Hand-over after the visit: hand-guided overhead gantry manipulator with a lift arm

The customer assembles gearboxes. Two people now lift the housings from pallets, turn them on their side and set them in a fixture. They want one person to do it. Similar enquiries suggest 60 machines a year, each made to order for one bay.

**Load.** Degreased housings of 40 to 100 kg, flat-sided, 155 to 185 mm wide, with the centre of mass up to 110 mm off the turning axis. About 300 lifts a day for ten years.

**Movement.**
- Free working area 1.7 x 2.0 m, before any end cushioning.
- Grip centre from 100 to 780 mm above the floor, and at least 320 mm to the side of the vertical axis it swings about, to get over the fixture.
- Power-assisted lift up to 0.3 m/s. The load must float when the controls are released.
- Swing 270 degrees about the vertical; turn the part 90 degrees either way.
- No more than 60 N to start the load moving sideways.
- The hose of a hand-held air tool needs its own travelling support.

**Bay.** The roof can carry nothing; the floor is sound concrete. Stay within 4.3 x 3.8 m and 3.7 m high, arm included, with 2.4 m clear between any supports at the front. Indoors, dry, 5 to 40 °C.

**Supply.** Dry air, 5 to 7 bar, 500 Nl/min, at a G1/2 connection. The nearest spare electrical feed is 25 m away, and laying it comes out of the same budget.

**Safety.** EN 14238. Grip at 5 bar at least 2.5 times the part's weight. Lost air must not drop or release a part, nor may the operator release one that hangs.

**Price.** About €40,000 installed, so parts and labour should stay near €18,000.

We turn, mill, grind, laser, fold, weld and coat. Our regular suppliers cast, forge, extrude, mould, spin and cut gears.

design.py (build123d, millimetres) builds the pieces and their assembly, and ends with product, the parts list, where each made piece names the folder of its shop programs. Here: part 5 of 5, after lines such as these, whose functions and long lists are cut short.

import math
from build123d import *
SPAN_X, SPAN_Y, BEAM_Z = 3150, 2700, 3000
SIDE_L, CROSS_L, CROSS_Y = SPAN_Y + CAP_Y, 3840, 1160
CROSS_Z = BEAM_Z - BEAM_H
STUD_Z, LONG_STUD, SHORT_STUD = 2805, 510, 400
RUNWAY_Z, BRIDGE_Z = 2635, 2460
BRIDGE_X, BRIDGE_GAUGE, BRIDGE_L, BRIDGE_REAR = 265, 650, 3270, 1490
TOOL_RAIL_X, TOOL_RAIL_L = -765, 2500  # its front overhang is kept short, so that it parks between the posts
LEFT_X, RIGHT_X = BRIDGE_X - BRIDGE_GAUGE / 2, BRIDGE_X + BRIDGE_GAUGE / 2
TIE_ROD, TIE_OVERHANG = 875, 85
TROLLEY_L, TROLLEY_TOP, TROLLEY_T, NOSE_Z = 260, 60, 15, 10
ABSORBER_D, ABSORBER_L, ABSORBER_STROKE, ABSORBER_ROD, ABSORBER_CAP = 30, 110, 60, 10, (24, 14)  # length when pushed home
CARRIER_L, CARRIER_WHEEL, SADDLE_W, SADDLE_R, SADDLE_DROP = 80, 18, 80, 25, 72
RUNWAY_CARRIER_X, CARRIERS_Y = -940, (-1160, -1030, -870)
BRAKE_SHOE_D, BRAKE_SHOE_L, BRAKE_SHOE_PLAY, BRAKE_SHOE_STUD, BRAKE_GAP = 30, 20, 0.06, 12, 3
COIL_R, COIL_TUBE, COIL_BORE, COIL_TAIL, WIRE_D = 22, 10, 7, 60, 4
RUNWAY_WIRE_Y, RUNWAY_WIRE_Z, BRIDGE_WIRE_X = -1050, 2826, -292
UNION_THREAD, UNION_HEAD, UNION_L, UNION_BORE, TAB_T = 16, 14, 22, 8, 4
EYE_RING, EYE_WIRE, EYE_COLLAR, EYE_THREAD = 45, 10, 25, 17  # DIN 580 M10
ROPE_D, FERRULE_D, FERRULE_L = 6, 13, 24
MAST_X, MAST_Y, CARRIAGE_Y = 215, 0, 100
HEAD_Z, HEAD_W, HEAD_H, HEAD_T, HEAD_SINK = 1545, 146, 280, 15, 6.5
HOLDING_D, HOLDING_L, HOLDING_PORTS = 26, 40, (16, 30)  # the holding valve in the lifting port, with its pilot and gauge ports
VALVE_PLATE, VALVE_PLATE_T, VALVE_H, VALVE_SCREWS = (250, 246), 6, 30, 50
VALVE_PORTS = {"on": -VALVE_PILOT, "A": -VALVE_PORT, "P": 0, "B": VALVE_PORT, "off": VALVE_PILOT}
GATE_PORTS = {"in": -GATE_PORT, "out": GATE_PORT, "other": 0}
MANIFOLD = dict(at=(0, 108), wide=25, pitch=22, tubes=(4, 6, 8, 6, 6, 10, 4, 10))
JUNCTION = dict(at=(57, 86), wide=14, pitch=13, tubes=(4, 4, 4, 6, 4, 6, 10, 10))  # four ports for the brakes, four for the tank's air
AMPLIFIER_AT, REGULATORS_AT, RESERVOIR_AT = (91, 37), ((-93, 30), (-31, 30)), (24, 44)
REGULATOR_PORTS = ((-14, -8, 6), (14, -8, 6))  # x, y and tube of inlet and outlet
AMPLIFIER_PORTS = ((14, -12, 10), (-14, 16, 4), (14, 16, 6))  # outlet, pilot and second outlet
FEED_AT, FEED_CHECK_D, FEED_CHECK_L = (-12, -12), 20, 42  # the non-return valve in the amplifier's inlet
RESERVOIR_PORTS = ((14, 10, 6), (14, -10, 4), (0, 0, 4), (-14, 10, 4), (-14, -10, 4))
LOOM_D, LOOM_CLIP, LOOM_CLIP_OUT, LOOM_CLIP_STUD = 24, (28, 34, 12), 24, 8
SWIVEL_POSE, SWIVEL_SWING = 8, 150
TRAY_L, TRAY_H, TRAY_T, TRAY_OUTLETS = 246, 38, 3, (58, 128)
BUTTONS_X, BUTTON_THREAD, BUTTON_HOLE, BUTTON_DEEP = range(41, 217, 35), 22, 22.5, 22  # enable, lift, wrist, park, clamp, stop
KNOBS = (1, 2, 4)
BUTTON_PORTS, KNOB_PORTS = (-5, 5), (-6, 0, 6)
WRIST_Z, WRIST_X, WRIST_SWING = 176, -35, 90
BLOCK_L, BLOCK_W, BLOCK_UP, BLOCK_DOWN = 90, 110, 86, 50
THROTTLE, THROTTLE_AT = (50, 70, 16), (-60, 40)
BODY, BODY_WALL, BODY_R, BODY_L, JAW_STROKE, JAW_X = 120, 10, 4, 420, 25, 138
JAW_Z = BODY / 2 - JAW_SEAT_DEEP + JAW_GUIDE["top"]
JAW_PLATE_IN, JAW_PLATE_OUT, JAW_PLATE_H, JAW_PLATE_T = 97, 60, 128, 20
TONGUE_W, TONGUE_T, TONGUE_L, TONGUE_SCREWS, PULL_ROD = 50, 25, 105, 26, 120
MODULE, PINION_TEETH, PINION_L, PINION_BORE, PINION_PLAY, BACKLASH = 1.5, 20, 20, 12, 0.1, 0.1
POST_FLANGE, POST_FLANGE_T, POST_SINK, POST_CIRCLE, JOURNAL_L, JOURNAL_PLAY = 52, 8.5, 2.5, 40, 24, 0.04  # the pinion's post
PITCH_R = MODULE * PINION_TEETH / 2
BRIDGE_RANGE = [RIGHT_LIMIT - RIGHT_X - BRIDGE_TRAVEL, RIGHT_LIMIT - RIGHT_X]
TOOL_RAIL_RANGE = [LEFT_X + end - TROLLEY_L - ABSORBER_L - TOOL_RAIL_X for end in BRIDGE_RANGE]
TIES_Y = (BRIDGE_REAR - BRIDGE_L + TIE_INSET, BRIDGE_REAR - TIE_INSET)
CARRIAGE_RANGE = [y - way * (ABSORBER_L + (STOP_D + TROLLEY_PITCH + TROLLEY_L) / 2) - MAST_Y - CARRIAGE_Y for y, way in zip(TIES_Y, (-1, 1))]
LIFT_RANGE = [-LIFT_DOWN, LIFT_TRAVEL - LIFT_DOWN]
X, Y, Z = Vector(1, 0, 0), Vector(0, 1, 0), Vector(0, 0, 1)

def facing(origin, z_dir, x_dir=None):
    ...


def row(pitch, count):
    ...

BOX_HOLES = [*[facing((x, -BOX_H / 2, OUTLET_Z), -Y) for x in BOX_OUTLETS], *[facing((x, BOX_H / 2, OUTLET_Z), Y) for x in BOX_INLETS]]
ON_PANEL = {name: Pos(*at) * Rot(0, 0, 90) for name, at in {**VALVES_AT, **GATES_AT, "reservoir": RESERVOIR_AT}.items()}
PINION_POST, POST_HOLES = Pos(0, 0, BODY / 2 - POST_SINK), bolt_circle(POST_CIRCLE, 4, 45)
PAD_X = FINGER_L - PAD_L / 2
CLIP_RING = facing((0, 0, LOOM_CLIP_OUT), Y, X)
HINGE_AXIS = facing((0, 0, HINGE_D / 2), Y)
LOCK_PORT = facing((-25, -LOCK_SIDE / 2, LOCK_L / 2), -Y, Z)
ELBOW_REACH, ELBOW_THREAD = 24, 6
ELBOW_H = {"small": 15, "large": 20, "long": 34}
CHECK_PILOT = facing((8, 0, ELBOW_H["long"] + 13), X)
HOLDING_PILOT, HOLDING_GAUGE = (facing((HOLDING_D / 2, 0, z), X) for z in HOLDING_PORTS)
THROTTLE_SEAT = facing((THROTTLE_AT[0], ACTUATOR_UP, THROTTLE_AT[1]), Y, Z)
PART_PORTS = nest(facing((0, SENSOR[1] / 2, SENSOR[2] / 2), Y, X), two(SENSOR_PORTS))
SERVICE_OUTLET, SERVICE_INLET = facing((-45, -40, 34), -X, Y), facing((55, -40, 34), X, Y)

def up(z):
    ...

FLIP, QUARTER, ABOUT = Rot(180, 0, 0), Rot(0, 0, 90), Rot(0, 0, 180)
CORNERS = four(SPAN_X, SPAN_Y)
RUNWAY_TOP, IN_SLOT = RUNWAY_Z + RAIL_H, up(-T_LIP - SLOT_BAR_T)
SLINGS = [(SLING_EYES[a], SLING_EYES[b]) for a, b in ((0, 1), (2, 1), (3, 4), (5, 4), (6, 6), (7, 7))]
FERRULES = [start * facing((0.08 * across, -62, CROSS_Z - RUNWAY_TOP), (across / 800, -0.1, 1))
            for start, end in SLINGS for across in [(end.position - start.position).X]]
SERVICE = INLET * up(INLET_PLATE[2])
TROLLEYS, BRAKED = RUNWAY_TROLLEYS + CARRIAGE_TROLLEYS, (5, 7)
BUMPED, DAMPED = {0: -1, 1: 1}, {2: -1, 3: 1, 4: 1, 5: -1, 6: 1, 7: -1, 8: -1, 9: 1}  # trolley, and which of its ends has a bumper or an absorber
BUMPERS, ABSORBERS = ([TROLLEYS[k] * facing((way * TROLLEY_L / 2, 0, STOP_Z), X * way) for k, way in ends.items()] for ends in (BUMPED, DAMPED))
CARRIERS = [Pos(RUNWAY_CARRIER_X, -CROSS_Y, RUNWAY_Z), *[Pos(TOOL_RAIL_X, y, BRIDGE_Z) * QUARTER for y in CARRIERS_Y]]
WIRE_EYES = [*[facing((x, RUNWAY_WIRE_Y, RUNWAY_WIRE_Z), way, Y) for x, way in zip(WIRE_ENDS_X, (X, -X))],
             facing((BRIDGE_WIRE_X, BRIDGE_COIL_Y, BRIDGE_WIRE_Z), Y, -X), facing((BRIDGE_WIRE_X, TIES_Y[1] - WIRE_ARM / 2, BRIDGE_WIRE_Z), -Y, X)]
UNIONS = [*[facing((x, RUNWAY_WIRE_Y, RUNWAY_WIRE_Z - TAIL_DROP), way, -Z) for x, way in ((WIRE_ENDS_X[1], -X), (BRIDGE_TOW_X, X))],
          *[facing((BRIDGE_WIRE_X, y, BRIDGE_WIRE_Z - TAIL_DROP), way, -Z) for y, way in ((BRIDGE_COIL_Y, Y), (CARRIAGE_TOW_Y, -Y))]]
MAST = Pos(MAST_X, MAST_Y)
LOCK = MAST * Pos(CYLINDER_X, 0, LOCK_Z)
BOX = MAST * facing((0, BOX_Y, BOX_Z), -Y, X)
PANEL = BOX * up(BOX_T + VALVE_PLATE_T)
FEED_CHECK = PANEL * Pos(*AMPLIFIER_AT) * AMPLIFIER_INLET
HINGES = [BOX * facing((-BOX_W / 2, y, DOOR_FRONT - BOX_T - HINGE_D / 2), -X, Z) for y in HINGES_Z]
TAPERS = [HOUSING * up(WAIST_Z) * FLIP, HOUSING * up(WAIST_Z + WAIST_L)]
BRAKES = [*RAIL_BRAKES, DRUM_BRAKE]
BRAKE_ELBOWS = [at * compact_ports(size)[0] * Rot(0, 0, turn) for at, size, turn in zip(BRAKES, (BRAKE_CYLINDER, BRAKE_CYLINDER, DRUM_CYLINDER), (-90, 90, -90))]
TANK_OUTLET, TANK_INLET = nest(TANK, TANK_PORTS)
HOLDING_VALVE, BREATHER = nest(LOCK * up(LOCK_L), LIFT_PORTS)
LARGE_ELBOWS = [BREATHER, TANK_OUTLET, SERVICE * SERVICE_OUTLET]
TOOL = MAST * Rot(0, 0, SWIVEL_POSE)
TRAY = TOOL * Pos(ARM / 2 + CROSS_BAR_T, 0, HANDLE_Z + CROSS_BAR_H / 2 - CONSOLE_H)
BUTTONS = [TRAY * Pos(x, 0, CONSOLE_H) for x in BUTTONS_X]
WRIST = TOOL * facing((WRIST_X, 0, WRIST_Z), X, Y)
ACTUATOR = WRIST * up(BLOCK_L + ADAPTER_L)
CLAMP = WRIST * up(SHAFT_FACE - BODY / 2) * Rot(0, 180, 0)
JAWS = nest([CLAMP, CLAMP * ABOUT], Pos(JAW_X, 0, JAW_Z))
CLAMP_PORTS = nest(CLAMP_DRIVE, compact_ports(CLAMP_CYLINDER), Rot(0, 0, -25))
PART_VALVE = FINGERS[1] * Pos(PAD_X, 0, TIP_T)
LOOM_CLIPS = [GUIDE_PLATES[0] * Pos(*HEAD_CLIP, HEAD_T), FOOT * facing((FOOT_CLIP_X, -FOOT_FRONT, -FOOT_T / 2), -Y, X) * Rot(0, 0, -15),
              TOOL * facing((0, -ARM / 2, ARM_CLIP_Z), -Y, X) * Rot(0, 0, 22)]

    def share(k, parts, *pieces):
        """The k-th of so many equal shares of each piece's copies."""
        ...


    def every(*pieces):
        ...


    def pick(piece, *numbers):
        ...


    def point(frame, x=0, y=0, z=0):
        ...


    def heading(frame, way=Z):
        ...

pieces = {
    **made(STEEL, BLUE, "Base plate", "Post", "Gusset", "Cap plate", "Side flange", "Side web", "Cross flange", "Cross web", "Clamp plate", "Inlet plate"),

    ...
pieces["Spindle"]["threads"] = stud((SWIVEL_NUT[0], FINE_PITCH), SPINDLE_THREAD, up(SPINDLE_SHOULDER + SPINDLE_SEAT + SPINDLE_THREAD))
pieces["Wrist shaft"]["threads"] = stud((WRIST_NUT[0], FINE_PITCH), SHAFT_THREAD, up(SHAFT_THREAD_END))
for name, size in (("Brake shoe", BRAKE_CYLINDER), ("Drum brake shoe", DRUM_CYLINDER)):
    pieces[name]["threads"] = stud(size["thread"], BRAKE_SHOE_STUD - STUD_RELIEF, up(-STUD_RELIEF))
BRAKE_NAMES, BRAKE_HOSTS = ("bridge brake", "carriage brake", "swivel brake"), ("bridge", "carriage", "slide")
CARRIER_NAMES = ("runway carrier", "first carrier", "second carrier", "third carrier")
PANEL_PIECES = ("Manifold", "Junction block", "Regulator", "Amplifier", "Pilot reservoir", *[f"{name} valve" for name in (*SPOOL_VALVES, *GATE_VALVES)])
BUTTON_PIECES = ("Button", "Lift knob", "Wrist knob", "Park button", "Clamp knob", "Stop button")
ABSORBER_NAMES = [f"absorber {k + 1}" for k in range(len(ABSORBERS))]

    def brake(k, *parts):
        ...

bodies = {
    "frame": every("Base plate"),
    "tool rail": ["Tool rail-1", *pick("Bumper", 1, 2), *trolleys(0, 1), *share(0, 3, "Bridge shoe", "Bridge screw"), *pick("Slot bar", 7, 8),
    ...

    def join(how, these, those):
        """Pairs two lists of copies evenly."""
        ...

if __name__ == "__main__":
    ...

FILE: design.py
    # MAG fillets. A beam has four unbroken ones of 4 mm throat, laid in turn on opposite sides so that they balance
    WELDS = (("Post", "Base plate"), ("Gusset", "Post"), ("Gusset", "Base plate"), ("Side flange", "Side web"), ("Cross flange", "Cross web"),
             ("Frame bar", "Side bar"), ("Trestle leg", "Frame bar"), ("Trestle leg", "Trestle top"), ("Head bar", "Trestle top"), ("Neck", "Head bar"),
             ("Neck", "Neck flange"), ("Carriage hanger", "Side bar"), ("Column", "Column flange"), ("Column", "Column pad"), ("Column", "Box bracket"),
             ("Slide", "Foot plate"), ("Arm", "Tool flange"), ("Arm", "Arm plate"), ("Arm", "Handle bar"), ("Handle", "Handle bar"),
             ("Console tray", "Handle bar"), ("Stop lug", "Brake plate"), ("Hinge pin half", "Control box"), ("Hinge socket half", "Box door"))
    PRESS_FITS = (("Axle", "Trolley plate"), ("Wheel", "Wheel bearing"), ("Taper cup", "Swivel housing"), ("Taper cone", "Spindle"),
                  ("Shaft seal", "Swivel housing"), ("Flange dowel", "Spindle"), ("Wrist inner ring", "Wrist shaft"), ("Body dowel", "Wrist shaft"),
                  ("Rack dowel", "Rack"), ("Door nut", "Control box"))
    joins = [
        *[pair for how, pairs in (("weld", WELDS), ("press", PRESS_FITS), ("glue", [("Jaw pad", "Pad plate")])) for a, b in pairs for pair in join(how, every(a), every(b))],
        *join("weld", every("Post"), share(0, 2, "Cap plate")),
        *join("weld", pick("Side flange", 1, 3), share(1, 2, "Cap plate")),
        *join("weld", every("Frame bar", "Head bar"), [*pick("Side bar", 2, 1), *pick("Trestle top", 2, 1)]),
        *join("press", every("Beam pin"), every("Clamp plate")),
        *join("press", every("Head dowel"), pick("Guide cheek", 1, 2, 2, 1)),
        *join("glue", every("Brake pad"), every("Brake shoe", "Drum brake shoe")),
        *join("snap", every("Box grommet"), every("Control box")),
        *join("snap", every("Console grommet"), every("Console tray")),
        ["Inlet plate-1", "Post-3", "weld"],
        ["Carriage tow arm-1", "Side bar-1", "weld"],
    ]

    # ------------------------------------------------------------ order of assembly

    def put(what, way=None, travel=60, **more):
        step = {"put": [what] if isinstance(what, str) else what, **more}
        return step if way is None else {**step, "from": way, "travel": travel}

    def in_turn(what, way, travel=60):
        return [put(copy, way, travel) for copy in what]

    def from_both(what, way, travel=60):
        """The first half of the copies comes from -way, and the second from +way."""
        return [put(what[:len(what) // 2], -way, travel), put(what[len(what) // 2:], way, travel)]

    def group(name, steps, way=None, travel=60, **more):
        return [{"group": name, "steps": steps}, put(f"@{name}", way, travel, **more)]

    def frame_steps():
        steps = [put(every("Anchor"))]
        for k in range(4):
            steps += group(f"post {k + 1}", [put(share(k, 4, "Base plate")), put(share(k, 4, "Post"), Z), put(share(k, 4, "Gusset"), Z, 300),
                                             put(share(k, 8, "Cap plate"), Z), *([put("Inlet plate-1", Y)] if k == 2 else [])], Z, 80)
        steps += [put(every("Anchor washer"), Z), put(every("Anchor nut"), Z)]
        for k in range(2):
            lower, upper = share(k, 2, "Side flange")
            steps += group(f"side beam {k + 1}", [put(lower), *in_turn([f"Side web-{k + 1}", upper], Z), put(share(2 + k, 4, "Cap plate"), -Z)], Z)
        steps += [put(every("Cap bolt"), Z), put(every("Cap nut"), -Z)]
        for k in range(2):
            lower, upper = share(k, 2, "Cross flange")
            steps += group(f"cross beam {k + 1}", [put(lower), *in_turn([f"Cross web-{k + 1}", upper], Z)], -Z)
        return steps + [put(every("Top plate"), Z), put(every("Clamp plate"), -Z), put(every("Beam pin"), -Z), put(every("Long stud", "Short stud"), Z, 400),
                        put(every("Upper stud nut"), Z, 200), put(every("Wire anchor"), -Z, 80), put(every("Lower stud nut"), -Z, 90)]

    def runway_steps(k):
        slid_in = ([*pick("Slot bar", 1), *pick("Slot nut", 1, 2, 3), "Slot bar-2", *pick("Slot nut", 4, 5, 6), "Slot bar-3"],
                   ["Slot bar-4", "Slot nut-7", "Slot bar-5", "Slot nut-8", "Slot bar-6"])[k]
        eyes, nuts = [name.replace("Slot nut", "Sling eye") for name in slid_in if "nut" in name], share(k, 2, "Hanger lock nut")
        stack = [share(k, 2, "Hanger stud"), nuts[::2], nuts[1::2], share(k, 2, "Hanger yoke")]
        hangers = [*in_turn([eyes, share(k, 2, "Runway shoe"), share(k, 2, "Runway screw")], Z, 120), put(share(k, 2, "Hanger nut"), X), *in_turn(stack, Z, 120)]
        clips = share(k, 2, "Beam clip")
        return [*group(f"runway {k + 1}", [put(f"Runway-{k + 1}"), *in_turn(slid_in, X, CROSS_L), *hangers], -Z, 200),
                *from_both(clips[::2] + clips[1::2], Y), put(share(k, 2, "Clip bolt"), Z, 160)]

    def trolley_steps(k, way, travel):
        inboard, count = heading(TROLLEYS[k], Y), len(TROLLEYS)
        steps = [put(share(k, count, "Trolley plate")), put(share(k, count, "Axle"), -inboard)]
        for n, side in enumerate((-1, 1, -1, 1), 4 * k + 1):
            wheel = [put(f"Wheel-{n}"), *in_turn([f"Wheel bearing-{n}", f"Bore circlip-{n}"], inboard * side, 20)]
            steps += [*group(f"wheel {n}", wheel, inboard * side, 30), put(f"Circlip-{n}", inboard * side, 10)]
        steps += [put(share(k, count, "Guide roller"), -Z, 80), put(share(k, count, "Reaction roller"), -inboard, 30)]
        for ends, pieces in ((BUMPED, ["Bumper"]), (DAMPED, ["Absorber", "Absorber rod"])):
            steps += [put(share(n, len(ends), *pieces), heading(TROLLEYS[k], X * ends[k]), 30) for n, on in enumerate(ends) if on == k]
        return group(f"trolley {k + 1}", steps, way, travel)

    def lug_steps(k):
        inboard, count = heading(TROLLEYS[k], Y), len(TROLLEYS)
        steps = []
        if k in BRAKED:
            n = BRAKED.index(k)
            guide = in_turn([brake(n, "guide"), brake(n, "guide screw")], Z)
            steps += group(BRAKE_NAMES[n], [put(f"Brake bracket-{n + 1}"), *brake_steps(n, Z), *guide], -inboard, 110)
        return steps + [put(share(k, count, "Lug bolt"), -inboard, 60), put(share(k, count, "Lug nut"), inboard, 25)]

    def brake_steps(n, way):
        return [put(brake(n, "cylinder", "rod"), way), put(brake(n, "screw"), -way, 30),
                *in_turn([brake(n, "shoe"), share(n, 3, "Brake pad")], heading(BRAKES[n]), 40), put(share(n, 3, "Brake elbow"), heading(BRAKE_ELBOWS[n]), 30)]

    def hung_rail_steps(k, name):
        bars = pick("Slot bar", 8 + 2 * k, *[13] * (k == 1), 7 + 2 * k)
        tow = in_turn([every("Bridge tow arm"), every("Tow screw")], Z) * (k == 1)
        steps = [put(name), *in_turn(bars, -Y, BRIDGE_L), put(share(k, 3, "Bridge shoe"), Z), put(share(k, 3, "Bridge screw"), Z), *tow]
        return [*group(f"hung rail {k + 1}", steps, -Z, 300), *lug_steps(2 * k), *lug_steps(2 * k + 1)]

    def carriage_steps():
        steps = [put(every("Frame bar")[0]), put(every("Side bar"), Y), put("Frame bar-2", Y), put(every("Trestle leg"), Z), put(every("Trestle top"), Z),
                 put(every("Head bar"), Z), *group("neck", [put("Neck flange-1"), put("Neck-1", Z)], -Z), *from_both(every("Carriage hanger"), X),
                 put("Carriage tow arm-1", Z)]
        for k in range(6, 10):
            steps += trolley_steps(k, heading(TROLLEYS[k], -Y), 60) + lug_steps(k)
        return group("carriage", steps, -Y, 2400)

    def crane_steps():
        steps = [*runway_steps(0), *runway_steps(1), put(bodies["runway carrier"], -X, 1100)]
        for k in range(6):
            steps += trolley_steps(k, X, 2900)
        steps += [*from_both(every("Stop spacer")[:4], X, 400), *from_both(every("Stop spacer")[4:8], X, 80),
                  *from_both(pick("Stop bolt", 1, 3, 5, 7, 2, 4, 6, 8), -Y, 130), *from_both(pick("Stop nut", 1, 3, 5, 7, 2, 4, 6, 8), Y, 30)]
        for k, name in enumerate(every("Tool rail", "Bridge rail")):
            steps += hung_rail_steps(k, name)
        steps += [*carriage_steps(), *[put(share(k, 4, "Hose carrier", "Hose saddle"), -Y, 600) for k in (3, 2, 1)],
                  *from_both(every("Stop spacer")[8:], Y, 120), put(pick("Tie nut", 2, 3, 7, 8), -Z, 80), put(every("Tie rod"), X, TIE_ROD), put(pick("Tie nut", 1, 6), X, 80),
                  *in_turn([pick("Tie nut", 4, 9), pick("Tie nut", 5, 10), every("Wire arm")], -X, 110)]
        for piece in ("End cap", "End cap screw"):
            steps += [*from_both(pick(piece, 1, 3, 2, 4), X, 40), *from_both(pick(piece, 5, 7, 9, 6, 8, 10), Y, 40)]
        return steps

    def mast_steps():
        swivel = [put("Swivel housing-1"), put(share(0, 2, "Taper cup", "Taper cone"), -Z), put("Shaft seal-1", -Z),
                  *group("spindle", [put("Spindle-1"), put("Stop dog-1", Z), put(every("Dog screw"), Z), put(every("Flange dowel"), -Z)], -Z, 100),
                  put(share(1, 2, "Taper cup", "Taper cone"), Z), put("Spindle nut-1", Z)]
        column = [put("Column-1"), put("Column flange-1", Z), put("Column pad-1", -Y), *from_both(every("Box bracket"), X)]
        cylinder = [put(every("Lift cylinder", "Lift rod")), *in_turn(["Rod lock-1", "Cylinder seat-1"], -Z, 850), put(every("Lock screw"), -Z, 110),
                    put("Rod nut-1", -Z)]
        buffers = every("Lift buffer")
        steps = [put("Foot plate-1"), put("Slide-1", Z), *group("swivel", swivel, -Z), put(every("Housing screw", "Coupling"), Z),
                 *group(BRAKE_NAMES[2], [put("Brake plate-1"), put("Stop lug-1", -Y), *brake_steps(2, Y), *from_both(every("Swivel buffer"), X, 20)], Y),
                 put(every("Brake plate screw"), Y), *from_both(every("Lift rail"), Y), *from_both(every("Lift rail screw"), Y),
                 *in_turn([pick("Lift block", 1, 3), pick("Lift block", 2, 4)], Z, 400),
                 *from_both(every("Guide plate"), Y), *from_both(every("Lift block screw"), Y), *from_both(every("Guide cheek"), X),
                 put(every("Front cheek screw"), -Y), *from_both(buffers[::2] + buffers[1::2], Z), *from_both(every("Catch"), X), *from_both(every("Catch screw"), X),
                 *group("column", column, Y), put(every("Rear cheek screw"), Y), *from_both(every("Head dowel"), Y),
                 *group("lift cylinder", cylinder, path=[Z * 25, X * 150]), put(every("Seat screw"), X),
                 put(["Large elbow-1", "Holding valve-1", "Lock elbow-1"], -Y), put("Burst valve-1", -Y), put("Packer-1", Z)]
        return [*group("mast", steps, -Z, 400), *[put(every("Mast screw")[k::2], path=[Z * -80, Y * way]) for k, way in enumerate((-300, 300))]]

    def box_steps():
        panel = [put("Valve plate-1"), put(every(*PANEL_PIECES), -Y), put(every("Valve screw"), -Y), put("Feed check valve-1", -Y)]
        grommets = every("Box grommet")
        box = [put("Control box-1"), put(every("Hinge pin half"), -X), put(every("Hinge ring"), Z, 20), put("Door nut-1", -X, 20),
               put(grommets[:-2], -Z, 20), put([*grommets[-2:], "Box handle-1"], Z, 20), put(every("Box handle screw"), -Z, 20)]
        door = [put("Box door-1"), put(every("Hinge socket half"), -X)]
        return [put("Air tank-1", Y), *[put(share(k, 2, "Tank bolt"), path=[Y * 12, X * way]) for k, way in enumerate((60, -60))],
                put(["Large elbow-2", "Check valve-1"], Z, 15), put(every("Dump cock", "Tank gauge"), -Z, 15),
                *group("box", box, -Y), *group("valve panel", panel, -Y, 150), put(every("Box screw"), -Y, 150),
                *group("door", door, Z, 20, turn={"at": (HINGES[0] * HINGE_AXIS).position, "axis": Z, "angle": -100}), put("Door screw-1", X, 20)]

    def tool_steps():
        back, far = heading(TOOL, X), heading(TOOL, Y)
        console = [put("Console cover-1"), put(every(*BUTTON_PIECES), Z), put(every("Button nut"), -Z)]
        arm = [put("Arm plate-1"), put("Arm-1", Z), put("Tool flange-1", Z), *in_turn(["Handle bar-1", "Console tray-1", "Handle-1"], back),
               put(every("Arm plug"), -back)]
        shaft = [put("Wrist shaft-1"), put(every("Body dowel"), -back)]
        body = [put("Clamp body-1"), *group("wrist shaft", shaft, back), put(every("Body screw"), back)]
        wrist = [put("Wrist block-1"), *in_turn([share(0, 2, "Wrist outer ring", "Wrist inner ring"), every("Outer spacer", "Inner spacer"),
                                                 share(1, 2, "Wrist outer ring", "Wrist inner ring")], back, 100), *group("clamp body", body, -back, 160),
                 put("Wrist nut-1", back, 70)]
        actuator = [put("Actuator adapter-1"), put(every("Wrist actuator", "Actuator pinion"), back), put(every("Actuator screw"), -back),
                    put("Throttle plate-1", Z), put(every("Throttle screw"), Z)]
        wrist += [*group("actuator", actuator, back, 70), put(every("Adapter screw"), back, 150)]
        guides = in_turn([every(piece) for piece in ("Jaw rail", "Jaw rail screw", "Pinion post", "Pinion screw", "Pinion", "Pinion circlip")], -back)
        drive = [put(every("Clamp cylinder", "Clamp rod")), put("Cylinder mount-1", far), put(every("Clamp cylinder screw"), far),
                 *in_turn(["Pull rod-1", "Pull nut-1", "Pull nut-2"], -far, PULL_ROD)]
        steps = [*group("arm", arm, -Z), *[put(every("Flange screw")[k::2], path=[Z * -50, far * way]) for k, way in enumerate((-250, 250))],
                 *group("wrist", wrist, -Z, 40), put(every("Arm screw"), Z),
                 put(every("Console grommet"), -Z, 20), *group("console", console, Z),
                 *[put(share(k, 2, "Console screw"), path=[far * way, Z * 80]) for k, way in enumerate((-20, 20))],
                 *guides, *from_both(pick("Jaw block", 1, 2, 5, 6), far, 190), *from_both(pick("Jaw block", 3, 4, 7, 8), far, 70)]
        for k, inward in enumerate((far, -far)):
            jaw = [put(share(k, 2, "Jaw plate")),
                   *[put(share(k, 2, piece), way) for piece, way in (("Drive tongue", back), ("Tongue screw", -back), ("Rack", back), ("Rack screw", -back),
                                                                     ("Rack dowel", back), ("Finger", -back), ("Finger screw", back), ("Pad plate", inward),
                                                                     ("Pad screw", -inward), ("Jaw pad", inward))],
                   *in_turn([every("Part valve"), every("Part valve screw")], -inward) * (k == 1)]
            steps += [*group(f"jaw {k + 1}", jaw, -back, 130), put(share(k, 2, "Jaw block screw"), -back, 40)]
            steps += [put("Mount screw-1", far, 90)] if k else [*group("clamp drive", drive, far, BODY_L), put("Pull nut-3", -far)]
        steps += in_turn([every("Cover washer"), every("Pinion cover"), every("Pinion cover screw")], -back)
        return steps + [*from_both(every("End cover"), -far), *from_both(every("End cover screw"), -far), put(every("Clamp elbow", "Pilot check valve"), Z)]

    def supply_steps():
        steps = [put("Service unit-1", Y), put(every("Service screw"), Y, 100), put("Large elbow-3", heading(LARGE_ELBOWS[2]), 20), put("Hose tab-1", Y, 20)]
        steps += [put(name, heading(at), 30) for name, at in zip(every("Wire eye", "Bulkhead union", "Loom clip"), WIRE_EYES + UNIONS + LOOM_CLIPS)]
        steps += [put(name, -heading(at), 20) for name, at in zip(every("Union nut"), UNIONS)]
        steps += [put(name, heading(at), 30) for name, at in zip(every("Rope ferrule"), FERRULES)]
        return steps + [put(coil, in_place="threaded") for coil in every("Runway coil", "Bridge coil")]

    # ------------------------------------------------------------ air lines and wire ropes

    def way_point(body, frame, spot, way):
        return [[body, point(frame, *spot), heading(frame, Vector(way).normalized())]]

    def via(body, frame, *spots):
        return [[body, point(frame, *spot), None] for spot in spots]

    def port(body, frame, x=0, y=0, z=0):
        """The start of a tube in a push-in port that looks along z."""
        return way_point(body, frame, (x, y, z - 6), Z) + way_point(body, frame, (x, y, z + 1), Z)

    def elbow(body, frame, kind):
        return port(body, frame * facing((ELBOW_REACH, 0, ELBOW_H[kind]), X))

    def into(start):
        return [[body, at, -way] for body, at, way in reversed(start)]

    def line(d, *stretches, finish="black plastic"):
        through = [list(stop) for stretch in stretches for stop in stretch]
        for before, stop, after in zip(through, through[1:], through[2:]):
            if stop[2] is None:
                back, ahead = stop[1] - before[1], after[1] - stop[1]
                stop[2] = (back / back.length**2 + ahead / ahead.length**2).normalized()
        return {"d": d, "finish": finish, "through": through}

    def valve(name, which):
        return port("carriage", PANEL * ON_PANEL[name], {**VALVE_PORTS, **GATE_PORTS}[which], 0, VALVE_H)

    def reservoir(n):
        return port("carriage", PANEL * ON_PANEL["reservoir"], *RESERVOIR_PORTS[n][:2], VALVE_H)

    def manifold(k, size=MANIFOLD):
        return port("carriage", PANEL * Pos(*size["at"]) * row(size["pitch"], len(size["tubes"]))[k], z=VALVE_H)

    def regulator(k, n):
        return port("carriage", PANEL * Pos(*REGULATORS_AT[k]), *REGULATOR_PORTS[n][:2], VALVE_H)

    def amplifier(n):
        return port("carriage", PANEL * Pos(*AMPLIFIER_AT), *AMPLIFIER_PORTS[n][:2], VALVE_H)

    def raised(start, high):
        """A tube that runs straight on out of its port."""
        body, at, way = start[-1]
        return [*start, [body, at + way * high, way]]

    def arch(d, start, end, rise=None):
        """A tube from port to port over the valve plate; the thick ones lie highest."""
        a, b, out, rise = start[-1][1], end[-1][1], heading(PANEL), rise or 5 * d
        way, half = (b - a).normalized(), (b - a).length / 2
        tops = [a + (way + out) * half] if half < rise + 10 else [a + (way + out) * rise, b + (out - way) * rise]
        return line(d, start, [["carriage", top, way] for top in tops], into(end), finish=HOSE_BLUE)

    def lead(d, start, end, finish="black plastic"):
        """A tube that leaves start and meets end by a bend of four diameters, with a straight run between them."""
        (body, a, out), (_, b, onward), r = start[-1], end[0], 4 * d
        way = (b - a).normalized()
        for _ in range(8):
            first, last = (at + (along + way).normalized() * side * r * (along - way).length for at, along, side in ((a, out, 1), (b, onward, -1)))
            way = (way + (last - first).normalized()).normalized()
        run = [[body, first, way], [body, last, way]] if (last - first).dot(b - a) > d * (b - a).length else []
        return line(d, start, run, end, finish=finish)

    def grommet(k):
        return way_point("carriage", BOX * BOX_HOLES[k], (0, 0, -4), Z) + way_point("carriage", BOX * BOX_HOLES[k], (0, 0, 3), Z)

    def guide_ring(k, body):
        return way_point(body, LOOM_CLIPS[k] * CLIP_RING, (0, 0, 0), -Z)

    def union_tail(k, body):
        return port(body, UNIONS[k] * up(-UNION_L) * FLIP)

    def sling(start, end, ferrule):
        """A safety rope from an eye on the runway over the cross beam to another."""
        across, low, high = (end.position - start.position).X, CROSS_Z - RUNWAY_TOP, BEAM_Z - RUNWAY_TOP
        over = ((0.45 * across, -56, high), (across, -15, high + 65), (1.25 * across, 50, high - 15), (1.1 * across, 50, low - 20))
        return line(ROPE_D, way_point("frame", start, (0, 0, EYE_RING / 2), -Y), *[way_point("frame", ferrule, (0, 0, way * FERRULE_L / 2), Z) for way in (-1, 1)],
                    via("frame", start, *over), way_point("frame", end, (0, 1, EYE_RING / 2), -Y), finish=ROPE)

    HOSE_BLUE, ROPE = "#1467b8 plastic", "#dcdcdc plastic"
    CLAMP_TUBES, WRIST_TUBES, SIGNALS, LOCK_TUBES = (grommet(k)[:1] for k in range(4))  # where the tubes enter their sleeves
    LOOM_TOP = way_point("carriage", LOOM_CLIPS[0] * CLIP_RING, (0, 0, 20), -Z)
    LOCK_SLEEVE_END = way_point("carriage", MAST, (122, -92, 1800), (0.3, 0.4, -1))
    LOOM_END, CLAMP_SLEEVE_END = way_point("arm", TOOL, (64, -74, 208), -Z), way_point("clamp", CLAMP, (90, 90, 24), -X)
    SAG = ((-440, 240, 2390), (-280, 196, 2333))  # from the bridge coil to the carriage
    BRAKE_TUBES = way_point("carriage", MAST, (-120, 20, 2300), (-1, 2, 0.6))
    CONSOLE_ENDS = [way_point("arm", TRAY, (x, 0, TRAY_T), Z) for x in TRAY_OUTLETS]
    PILOT_LINES = (
        (("first lock", "A"), ("second lock", "P")), (("second lock", "A"), ("sensing", "P")), (("second lock", "A"), ("grip", "P")),  # ready
        (("grip", "A"), ("up", "other")), (("grip", "A"), ("hold", "in")), (("grip", "A"), ("free", "in")),  # gripped
        (("sensing", "B"), ("open", "other")), (("sensing", "B"), ("free", "other")),  # light
        (("sensing", "A"), ("hold", "other")), (("hold", "out"), ("close", "other")),  # heavy
        (("close", "out"), ("clamp", "on")), (("open", "out"), ("clamp", "off")),
        (("up", "out"), ("selector", "on")), (("up", "out"), ("knob", "other")), (("selector", "off"), ("knob", "in")),
        (("knob", "out"), ("weigh", "in")), (("stop", "B"), ("weigh", "other")), (("weigh", "out"), ("weighing", "on")),
        (("second lock", "on"), ("weighing", "P")),  # the cylinder's pressure
    )

    # Supply: 5 to 7 bar and 500 Nl/min at the service unit's G1/2 inlet; a loaded lift at 300 mm/s draws 420. A 10 mm line leads through both
    # coils and the check valve to the 5 l tank. For service the inlet is shut and the dump cock under the tank opened, until the gauge beside it reads zero.
    # Stop: the tank feeds only the stop button, the stop valve and the brake valve. The stop valve feeds the manifold, and with it lift, clamp, wrist and
    # console. The button, or air under 3.5 bar, vents them all: rod lock and holding valve shut, the brakes go on, the worm holds the wrist, and the pilot
    # check valve keeps the jaws as they are. Park sets the three brakes alone.
    # Clamp: the jaws move only while the enable button is held and the clamp knob turned; at 140 apart, one hand can still do both.
    # "Gripped" is the closing line's pressure, passed
    # by the part valve, above 4.5 bar at the grip valve. Gripped and heavy, the clamp valve holds itself closed; it opens only when light.
    # Lift: the lift knob works the selector, which fills the cylinder from the second regulator (4.7 bar) or vents it, at 100 mm/s; up needs "gripped".
    # Meanwhile the weighing valve lets the cylinder's pressure into the pilot reservoir. Let go, the amplifier keeps that pressure, so that any load
    # floats; its two throttles allow 300 mm/s. The first regulator keeps the reservoir at least at the empty tool's 2 bar.
    # A non-return valve in the amplifier's inlet keeps the cylinder's air in while the supply is under the load's pressure, until the stop valve trips.
    # "Light" is a reservoir under 2.2 bar. The knob can bring it so low only by setting the part down, since the shut holding valve keeps a locked
    # cylinder from venting. Rod lock and holding valve are free only when gripped or light, and with air in reservoir and cylinder (the lock valves):
    # a lost part or a torn pilot line locks the lift, and the burst valve shuts on a torn lift line. Under stop, the holding valve's hand bleed resets it.
    # The loom holds twelve 4 mm tubes, two of 6 and two of 8. Sleeves are drawn as one line, and shared ports without their push-in Y pieces
    cables = [
        *[line(WIRE_D, way_point(body, WIRE_EYES[k], (0, 0, EYE_RING + 1), Z), way_point(body, WIRE_EYES[k + 1], (0, 0, EYE_RING + 1), -Z), finish="steel")
          for k, body in ((0, "frame"), (2, "bridge"))],
        *[sling(*eyes, ferrule) for eyes, ferrule in zip(SLINGS, FERRULES)],
        line(10, elbow("frame", LARGE_ELBOWS[2], "large"), *[way_point("frame", CORNERS[2], (45, 84, z), Z) for z in (1700, 2690)],
             via("frame", CORNERS[2], (40, 115, 2762), (20, 200, 2788)), into(union_tail(0, "frame"))),
        line(10, union_tail(1, "bridge"), via("bridge", Pos(BRIDGE_WIRE_X, 0), (-18, -1050, 2740), (-18, -1070, 2620), (-14, -1220, 2552), (-7, -1763, 2564), (-3, -1794, 2516)),
             into(union_tail(2, "bridge")), finish=HOSE_BLUE),
        line(10, union_tail(3, "carriage"), via("carriage", MAST, *SAG, (-165, 215, 2310), (-110, 285, 2242)),
             into(elbow("carriage", TANK_INLET, "large"))),
        line(10, elbow("carriage", TANK_OUTLET, "large"), via("carriage", MAST, (96, 257, 2226), (86, 60, 2235), (84, -40, 2245), (26, -120, 2258)),
             into(grommet(6)[1:]), into(manifold(6, JUNCTION))),
        line(10, amplifier(0), via("carriage", PANEL, (108, -29, 78)), grommet(4), into(elbow("carriage", HOLDING_VALVE * up(HOLDING_L), "large"))),
        line(10, elbow("carriage", BREATHER, "large"), via("carriage", MAST, (166, -80, 2100)), way_point("carriage", MAST, (180, -60, 1690), -Z)),
        line(9, grommet(3), LOCK_SLEEVE_END),
        *[line(4, LOCK_SLEEVE_END, into(end))
          for end in (elbow("carriage", LOCK * LOCK_PORT, "small"), *[port("carriage", HOLDING_VALVE * at) for at in (HOLDING_PILOT, HOLDING_GAUGE)])],
        arch(10, manifold(7, JUNCTION), valve("stop", "P")),
        arch(10, valve("stop", "A"), manifold(7), 66),
        arch(10, raised(manifold(5), FEED_CHECK_L), port("carriage", FEED_CHECK, z=FEED_CHECK_L), 36),
        *[arch(d, manifold(k), end) for d, k, end in ((6, 1, regulator(0, 0)), (8, 2, valve("wrist", "P")), (6, 3, regulator(1, 0)),
                                                      (6, 4, valve("clamp air", "in")), (4, 6, valve("first lock", "P")))],
        *[arch(6, *ends) for ends in ((regulator(0, 1), valve("empty air", "in")), (valve("empty air", "out"), reservoir(0)),
                                      (regulator(1, 1), valve("selector", "P")), (valve("selector", "A"), amplifier(2)),
                                      (valve("clamp air", "out"), valve("clamp", "P")))],
        arch(6, manifold(5, JUNCTION), valve("brake", "P"), 64),
        arch(6, valve("brake", "A"), manifold(3, JUNCTION), 72),
        *[arch(4, reservoir(n), end) for n, end in enumerate((amplifier(1), valve("weighing", "A"), valve("sensing", "on"), valve("first lock", "on")), 1)],
        *[arch(4, valve(*start), valve(*end), 16 + 5 * (k % 3)) for k, (start, end) in enumerate(PILOT_LINES)],
        *[line(6, valve("clamp", which), CLAMP_TUBES, finish=HOSE_BLUE) for which in "AB"],
        *[lead(8, valve("wrist", which), WRIST_TUBES, HOSE_BLUE) for which in "AB"],
        *[lead(4, start, LOCK_TUBES) for start in (valve("free", "out"), valve("second lock", "on"))],
        *[lead(4, valve(*start), SIGNALS) for start in (("wrist", "on"), ("wrist", "off"), ("close", "in"), ("open", "in"), ("up", "in"), ("knob", "in"),
                                                        ("grip", "on"), ("brake", "on"), ("stop", "on"))],
        *[lead(4, start, SIGNALS) for start in (manifold(0), manifold(4, JUNCTION), manifold(2, JUNCTION))],  # air for console and stop button; swivel brake
        *[line(4, manifold(k, JUNCTION), grommet(5), via("carriage", MAST, (-58, -110, 2248)), BRAKE_TUBES) for k in (0, 1)],
        line(4, BRAKE_TUBES, via("carriage", MAST, (-185, 55, 2356)), into(elbow("carriage", BRAKE_ELBOWS[1], "small"))),
        line(4, BRAKE_TUBES, via("carriage", MAST * up(8), (-190, 150, 2322), *reversed(SAG)), way_point("carriage", UNIONS[3], (0, 17, UNION_HEAD), Z)),
        line(4, way_point("bridge", UNIONS[2], (0, -11, 8), -Y), *[way_point("bridge", Pos(LEFT_X, 0, BRIDGE_Z), (-52, y, 84), Y) for y in (-1620, TIES_Y[1] - 70)],
             via("bridge", Pos(LEFT_X, TIES_Y[1], BRIDGE_Z), (-48, -15, 112), (52, -4, 112), (140, -16, 62), (190, -18, 60), (490, -18, 60), (540, -22, 62),
                 (588, -80, 66), (590, -200, 66), (584, -310, 72)),
             into(elbow("bridge", BRAKE_ELBOWS[0], "small")), finish=ROPE),
        *[line(d, grommet(k), LOOM_TOP) for k, d in enumerate((13, 17, 18))],
        line(LOOM_D, LOOM_TOP, guide_ring(0, "carriage"), via("carriage", MAST, (46, -375, 1270)), guide_ring(1, "slide"),  # its bow is the lift's slack
             via("slide", MAST, (-15, -94, 743)), via("arm", TOOL, (-107, -9, 698), (-8, 147, 644), (85, 7, 626), (15, -66, 562)),
             guide_ring(2, "arm"), via("arm", TOOL, (56, -62, 350)), LOOM_END),
        line(4, way_point("slide", MAST, (56, -98, 790), (1, 0.4, 0)), via("slide", MAST, (94, -50, 795), (92, 50, 795), (66, 132, 772)),
             into(elbow("slide", BRAKE_ELBOWS[2], "small"))),
        line(12, way_point("arm", TOOL, (36, -56, 402), (1, 0.6, 0.8)), CONSOLE_ENDS[0]),
        line(12, way_point("arm", TOOL, (60, -60, 360), (1, 0.4, 0.2)), CONSOLE_ENDS[1]),
        *[lead(4, CONSOLE_ENDS[k > 1], into(port("arm", button * up(-BUTTON_DEEP) * FLIP, y=y)))
          for k, button in enumerate(BUTTONS) for y in (KNOB_PORTS if k in KNOBS else BUTTON_PORTS)],
        *[line(8, LOOM_END, via("arm", TOOL, (66 + x / 2, -109, 170), (70 + x / 2, -147, 222), (88 + x, -95, 291)),
               into(port("arm", ACTUATOR * THROTTLE_SEAT, x, 0, THROTTLE[2]))) for x in (-10, 10)],
        line(14, way_point("arm", TOOL, (-8, -62, 505), (-1, -0.6, -1)),
             via("arm", TOOL, (-53, -96, 395), (-36, -188, 285), (-62, -247, 211), (-137, -255, 219), (-157, -183, 278)), CLAMP_SLEEVE_END),
        *[line(6, CLAMP_SLEEVE_END, into(elbow("far jaw", at, "long"))) for at in CLAMP_PORTS],
        line(4, CLAMP_SLEEVE_END, into(port("far jaw", CLAMP_PORTS[1] * CHECK_PILOT))),  # from the opening line
        *[line(4, CLAMP_SLEEVE_END, via("far jaw", JAWS[1], (-70, -86, -15), (0, -74, 60), (6, -56, 135)), into(port("far jaw", PART_VALVE * at))) for at in PART_PORTS],
    ]

    # ------------------------------------------------------------ joints

    def joint(name, kind, on, moves, frame, way, travel, **more):
        return {"name": name, "type": kind, "on": on, "moves": moves, "at": frame.position, "axis": heading(frame, way), **({"range": travel} if travel else {}), **more}

    def stops(name, travel, *pairs):
        return [{"joint": name, "at": end, "between": pair} for end, pair in zip(travel, pairs)]

    SWIVEL_RANGE = [-SWIVEL_SWING - SWIVEL_POSE, SWIVEL_SWING - SWIVEL_POSE]
    CARRIER_ROW = (-(TOOL_RAIL_L + CARRIER_L) / 2, *CARRIERS_Y, (TOOL_RAIL_L + CARRIER_L) / 2)
    CARRIER_RANGES = [[x - RUNWAY_CARRIER_X for x in ((CARRIER_L - CROSS_L) / 2, TOOL_RAIL_X - (TROLLEY_L + CARRIER_L) / 2)],
                      *[[before + CARRIER_L - y, after - CARRIER_L - y] for before, y, after in zip(CARRIER_ROW, CARRIER_ROW[1:], CARRIER_ROW[2:])]]
    CARRIER_STOPS = (("End cap-1", "Trolley plate-1"), ("End cap-5", "Hose carrier-3"), ("Hose carrier-2", "Hose carrier-4"), ("Hose carrier-3", "End cap-6"))
    PARKED = {"runway carrier": CARRIER_RANGES[0][0]}
    STRUCK = [*pick("Trolley plate", 1, 2), *pick("Stop spacer", 3, 4, 9, 11, 10, 12)]  # what each absorber meets
    RACK_RATIO = math.radians(PITCH_R)
    PAYLOAD_KG = 100

    product = {
        "name": "Overhead gantry manipulator with lift arm",
        "yearly": 60,
        "pieces": pieces,
        "bodies": bodies,
        "joins": joins,
        # The bridge pushes the tool rail ahead of it, until that stands at the runway's left stop, between the posts.
        "joints": [
            joint("bridge", "slide", "frame", "bridge", Pos(BRIDGE_X, 0, RUNWAY_Z), X, BRIDGE_RANGE, after={**PARKED, "tool rail": TOOL_RAIL_RANGE[0]}),
            joint("carriage", "slide", "bridge", "carriage", Pos(BRIDGE_X, MAST_Y + CARRIAGE_Y, BRIDGE_Z), Y, CARRIAGE_RANGE),
            joint("lift", "slide", "carriage", "slide", MAST * up(HEAD_Z + HEAD_H / 2), Z, LIFT_RANGE),
            joint("swivel", "hinge", "slide", "arm", TAPERS[1], Z, SWIVEL_RANGE),
            joint("wrist", "hinge", "arm", "clamp", WRIST * up(BLOCK_L / 2), Z, [-WRIST_SWING, WRIST_SWING], after={"lift": 200}),
            joint("clamp", "slide", "clamp", "near jaw", JAWS[0], -X, [0, JAW_STROKE]),
            joint("pinion", "hinge", "clamp", "pinion", CLAMP * PINION_POST * up(POST_FLANGE_T + PINION_L / 2), Z, None),
            joint("far jaw", "slide", "clamp", "far jaw", JAWS[1], -X, [0, JAW_STROKE]),
            joint("tool rail", "slide", "frame", "tool rail", Pos(TOOL_RAIL_X, 0, RUNWAY_Z), X, TOOL_RAIL_RANGE, after={**PARKED, "bridge": BRIDGE_RANGE[1]}),
            *[joint(name, "slide", host, name, at, Z, [0, BRAKE_GAP]) for name, host, at in zip(BRAKE_NAMES, BRAKE_HOSTS, BRAKES)],
            *[joint(name, "slide", "bridge" if k < 4 else "carriage", name, ABSORBERS[k], -Z, [0, ABSORBER_STROKE]) for k, name in enumerate(ABSORBER_NAMES)],
            *[joint(name, "slide", "tool rail" if k else "frame", name, CARRIERS[k], X, CARRIER_RANGES[k]) for k, name in enumerate(CARRIER_NAMES)],
        ],
        "stops": [
            *stops("bridge", BRIDGE_RANGE, ["Absorber rod-1", STRUCK[0]], ["Absorber rod-3", STRUCK[2]]),
            *stops("carriage", CARRIAGE_RANGE, ["Absorber rod-5", STRUCK[4]], ["Absorber rod-6", STRUCK[5]]),
            *stops("lift", LIFT_RANGE, ["Catch-1", "Lift buffer-2"], ["Foot plate-1", "Lift buffer-1"]),
            *stops("swivel", SWIVEL_RANGE, ["Stop dog-1", "Swivel buffer-1"], ["Stop dog-1", "Swivel buffer-2"]),
            *stops("tool rail", TOOL_RAIL_RANGE, ["Bumper-1", "Stop spacer-1"], ["Absorber rod-1", STRUCK[0]]),
            *[stop for k, name in enumerate(CARRIER_NAMES) for stop in stops(name, CARRIER_RANGES[k], *[[f"Hose carrier-{k + 1}", other] for other in CARRIER_STOPS[k]])],
        ],
        "followers": [{"joint": name, "between": [rod, struck], "toward": -1} for name, rod, struck in zip(ABSORBER_NAMES, every("Absorber rod"), STRUCK)],
        "couples": [
            {"follows": "pinion", "drive": "clamp", "ratio": 1 / RACK_RATIO, "between": ["Pinion-1", "Rack-1"]},
            {"follows": "far jaw", "drive": "pinion", "ratio": RACK_RATIO, "between": ["Rack-2", "Pinion-1"]},
        ],
        # Rated at 5 bar, peak at 7 bar. The operator moves bridge, carriage and swivel by the handle, and parks them with the three brakes.
        # The racks centre the jaws, and carry the payload when the wrist is on its side. The wrist's worm locks itself, and so is its brake.
        "drives": [
            {"joint": "lift", "by": ["Lift cylinder-1", "Lift rod-1"], "rated": 2268, "peak": 3175, "speed": 300, "brake": True},
            {"joint": "wrist", "by": ["Wrist actuator-1", "Actuator pinion-1"], "rated": 130, "peak": 182, "speed": 30, "brake": True},
            {"joint": "clamp", "by": ["Clamp cylinder-1", "Clamp rod-1"], "rated": 2356, "peak": 3299, "speed": 25},
            *[{"joint": BRAKE_NAMES[k], "by": brake(k, "cylinder", "rod"), "rated": rated, "peak": peak, "speed": 30}
              for k, (rated, peak) in enumerate(((370, 530), (370, 530), (930, 1320)))],
        ],
        "tools": [{"on": "Clamp body-1", "at": point(CLAMP, z=JAW_Z + JAW_PLATE_T + PAD_X), "payload_kg": PAYLOAD_KG}],
        "carries": [{"on": every("Pad plate"), "newtons": 9.81 * PAYLOAD_KG}],
        "springs": [{"copy": "Runway coil-1", "from": ["frame", UNIONS[0].position], "to": ["bridge", UNIONS[1].position]},
                    {"copy": "Bridge coil-1", "from": ["bridge", UNIONS[2].position], "to": ["carriage", UNIONS[3].position]}],
        "cables": cables,
        "order": [*frame_steps(), *crane_steps(), *mast_steps(), *box_steps(), *tool_steps(), *supply_steps()],
        "show": [
            {"move": {"clamp": JAW_STROKE}, "seconds": 1},
            {"move": {"lift": 450}, "seconds": 1.5},
            {"move": {"bridge": 650, "carriage": -1150, "lift": 650, "swivel": 110, "wrist": 90}, "seconds": 3},
            {"move": {"lift": 350}, "seconds": 1},
            {"move": {"clamp": 0}, "seconds": 1},
        ],
        "tolerances": {"together": [["Column pad", "Guide plate"]]},
        "stands": False,
        "mounted": every("Anchor", "Base plate"),
        "spec": {
            "grams": 1132500,
            "size": [CROSS_L, None, STUD_Z + LONG_STUD],
            "mates": [["Service unit-1", "G1/2"]],
            "flows": [{"of": "air", "bar": 7, "bore": 6, "in": point(SERVICE * SERVICE_INLET, z=-3),
                       "out": point(LARGE_ELBOWS[2], ELBOW_REACH - 3, 0, ELBOW_H["large"])}],
        },
    }
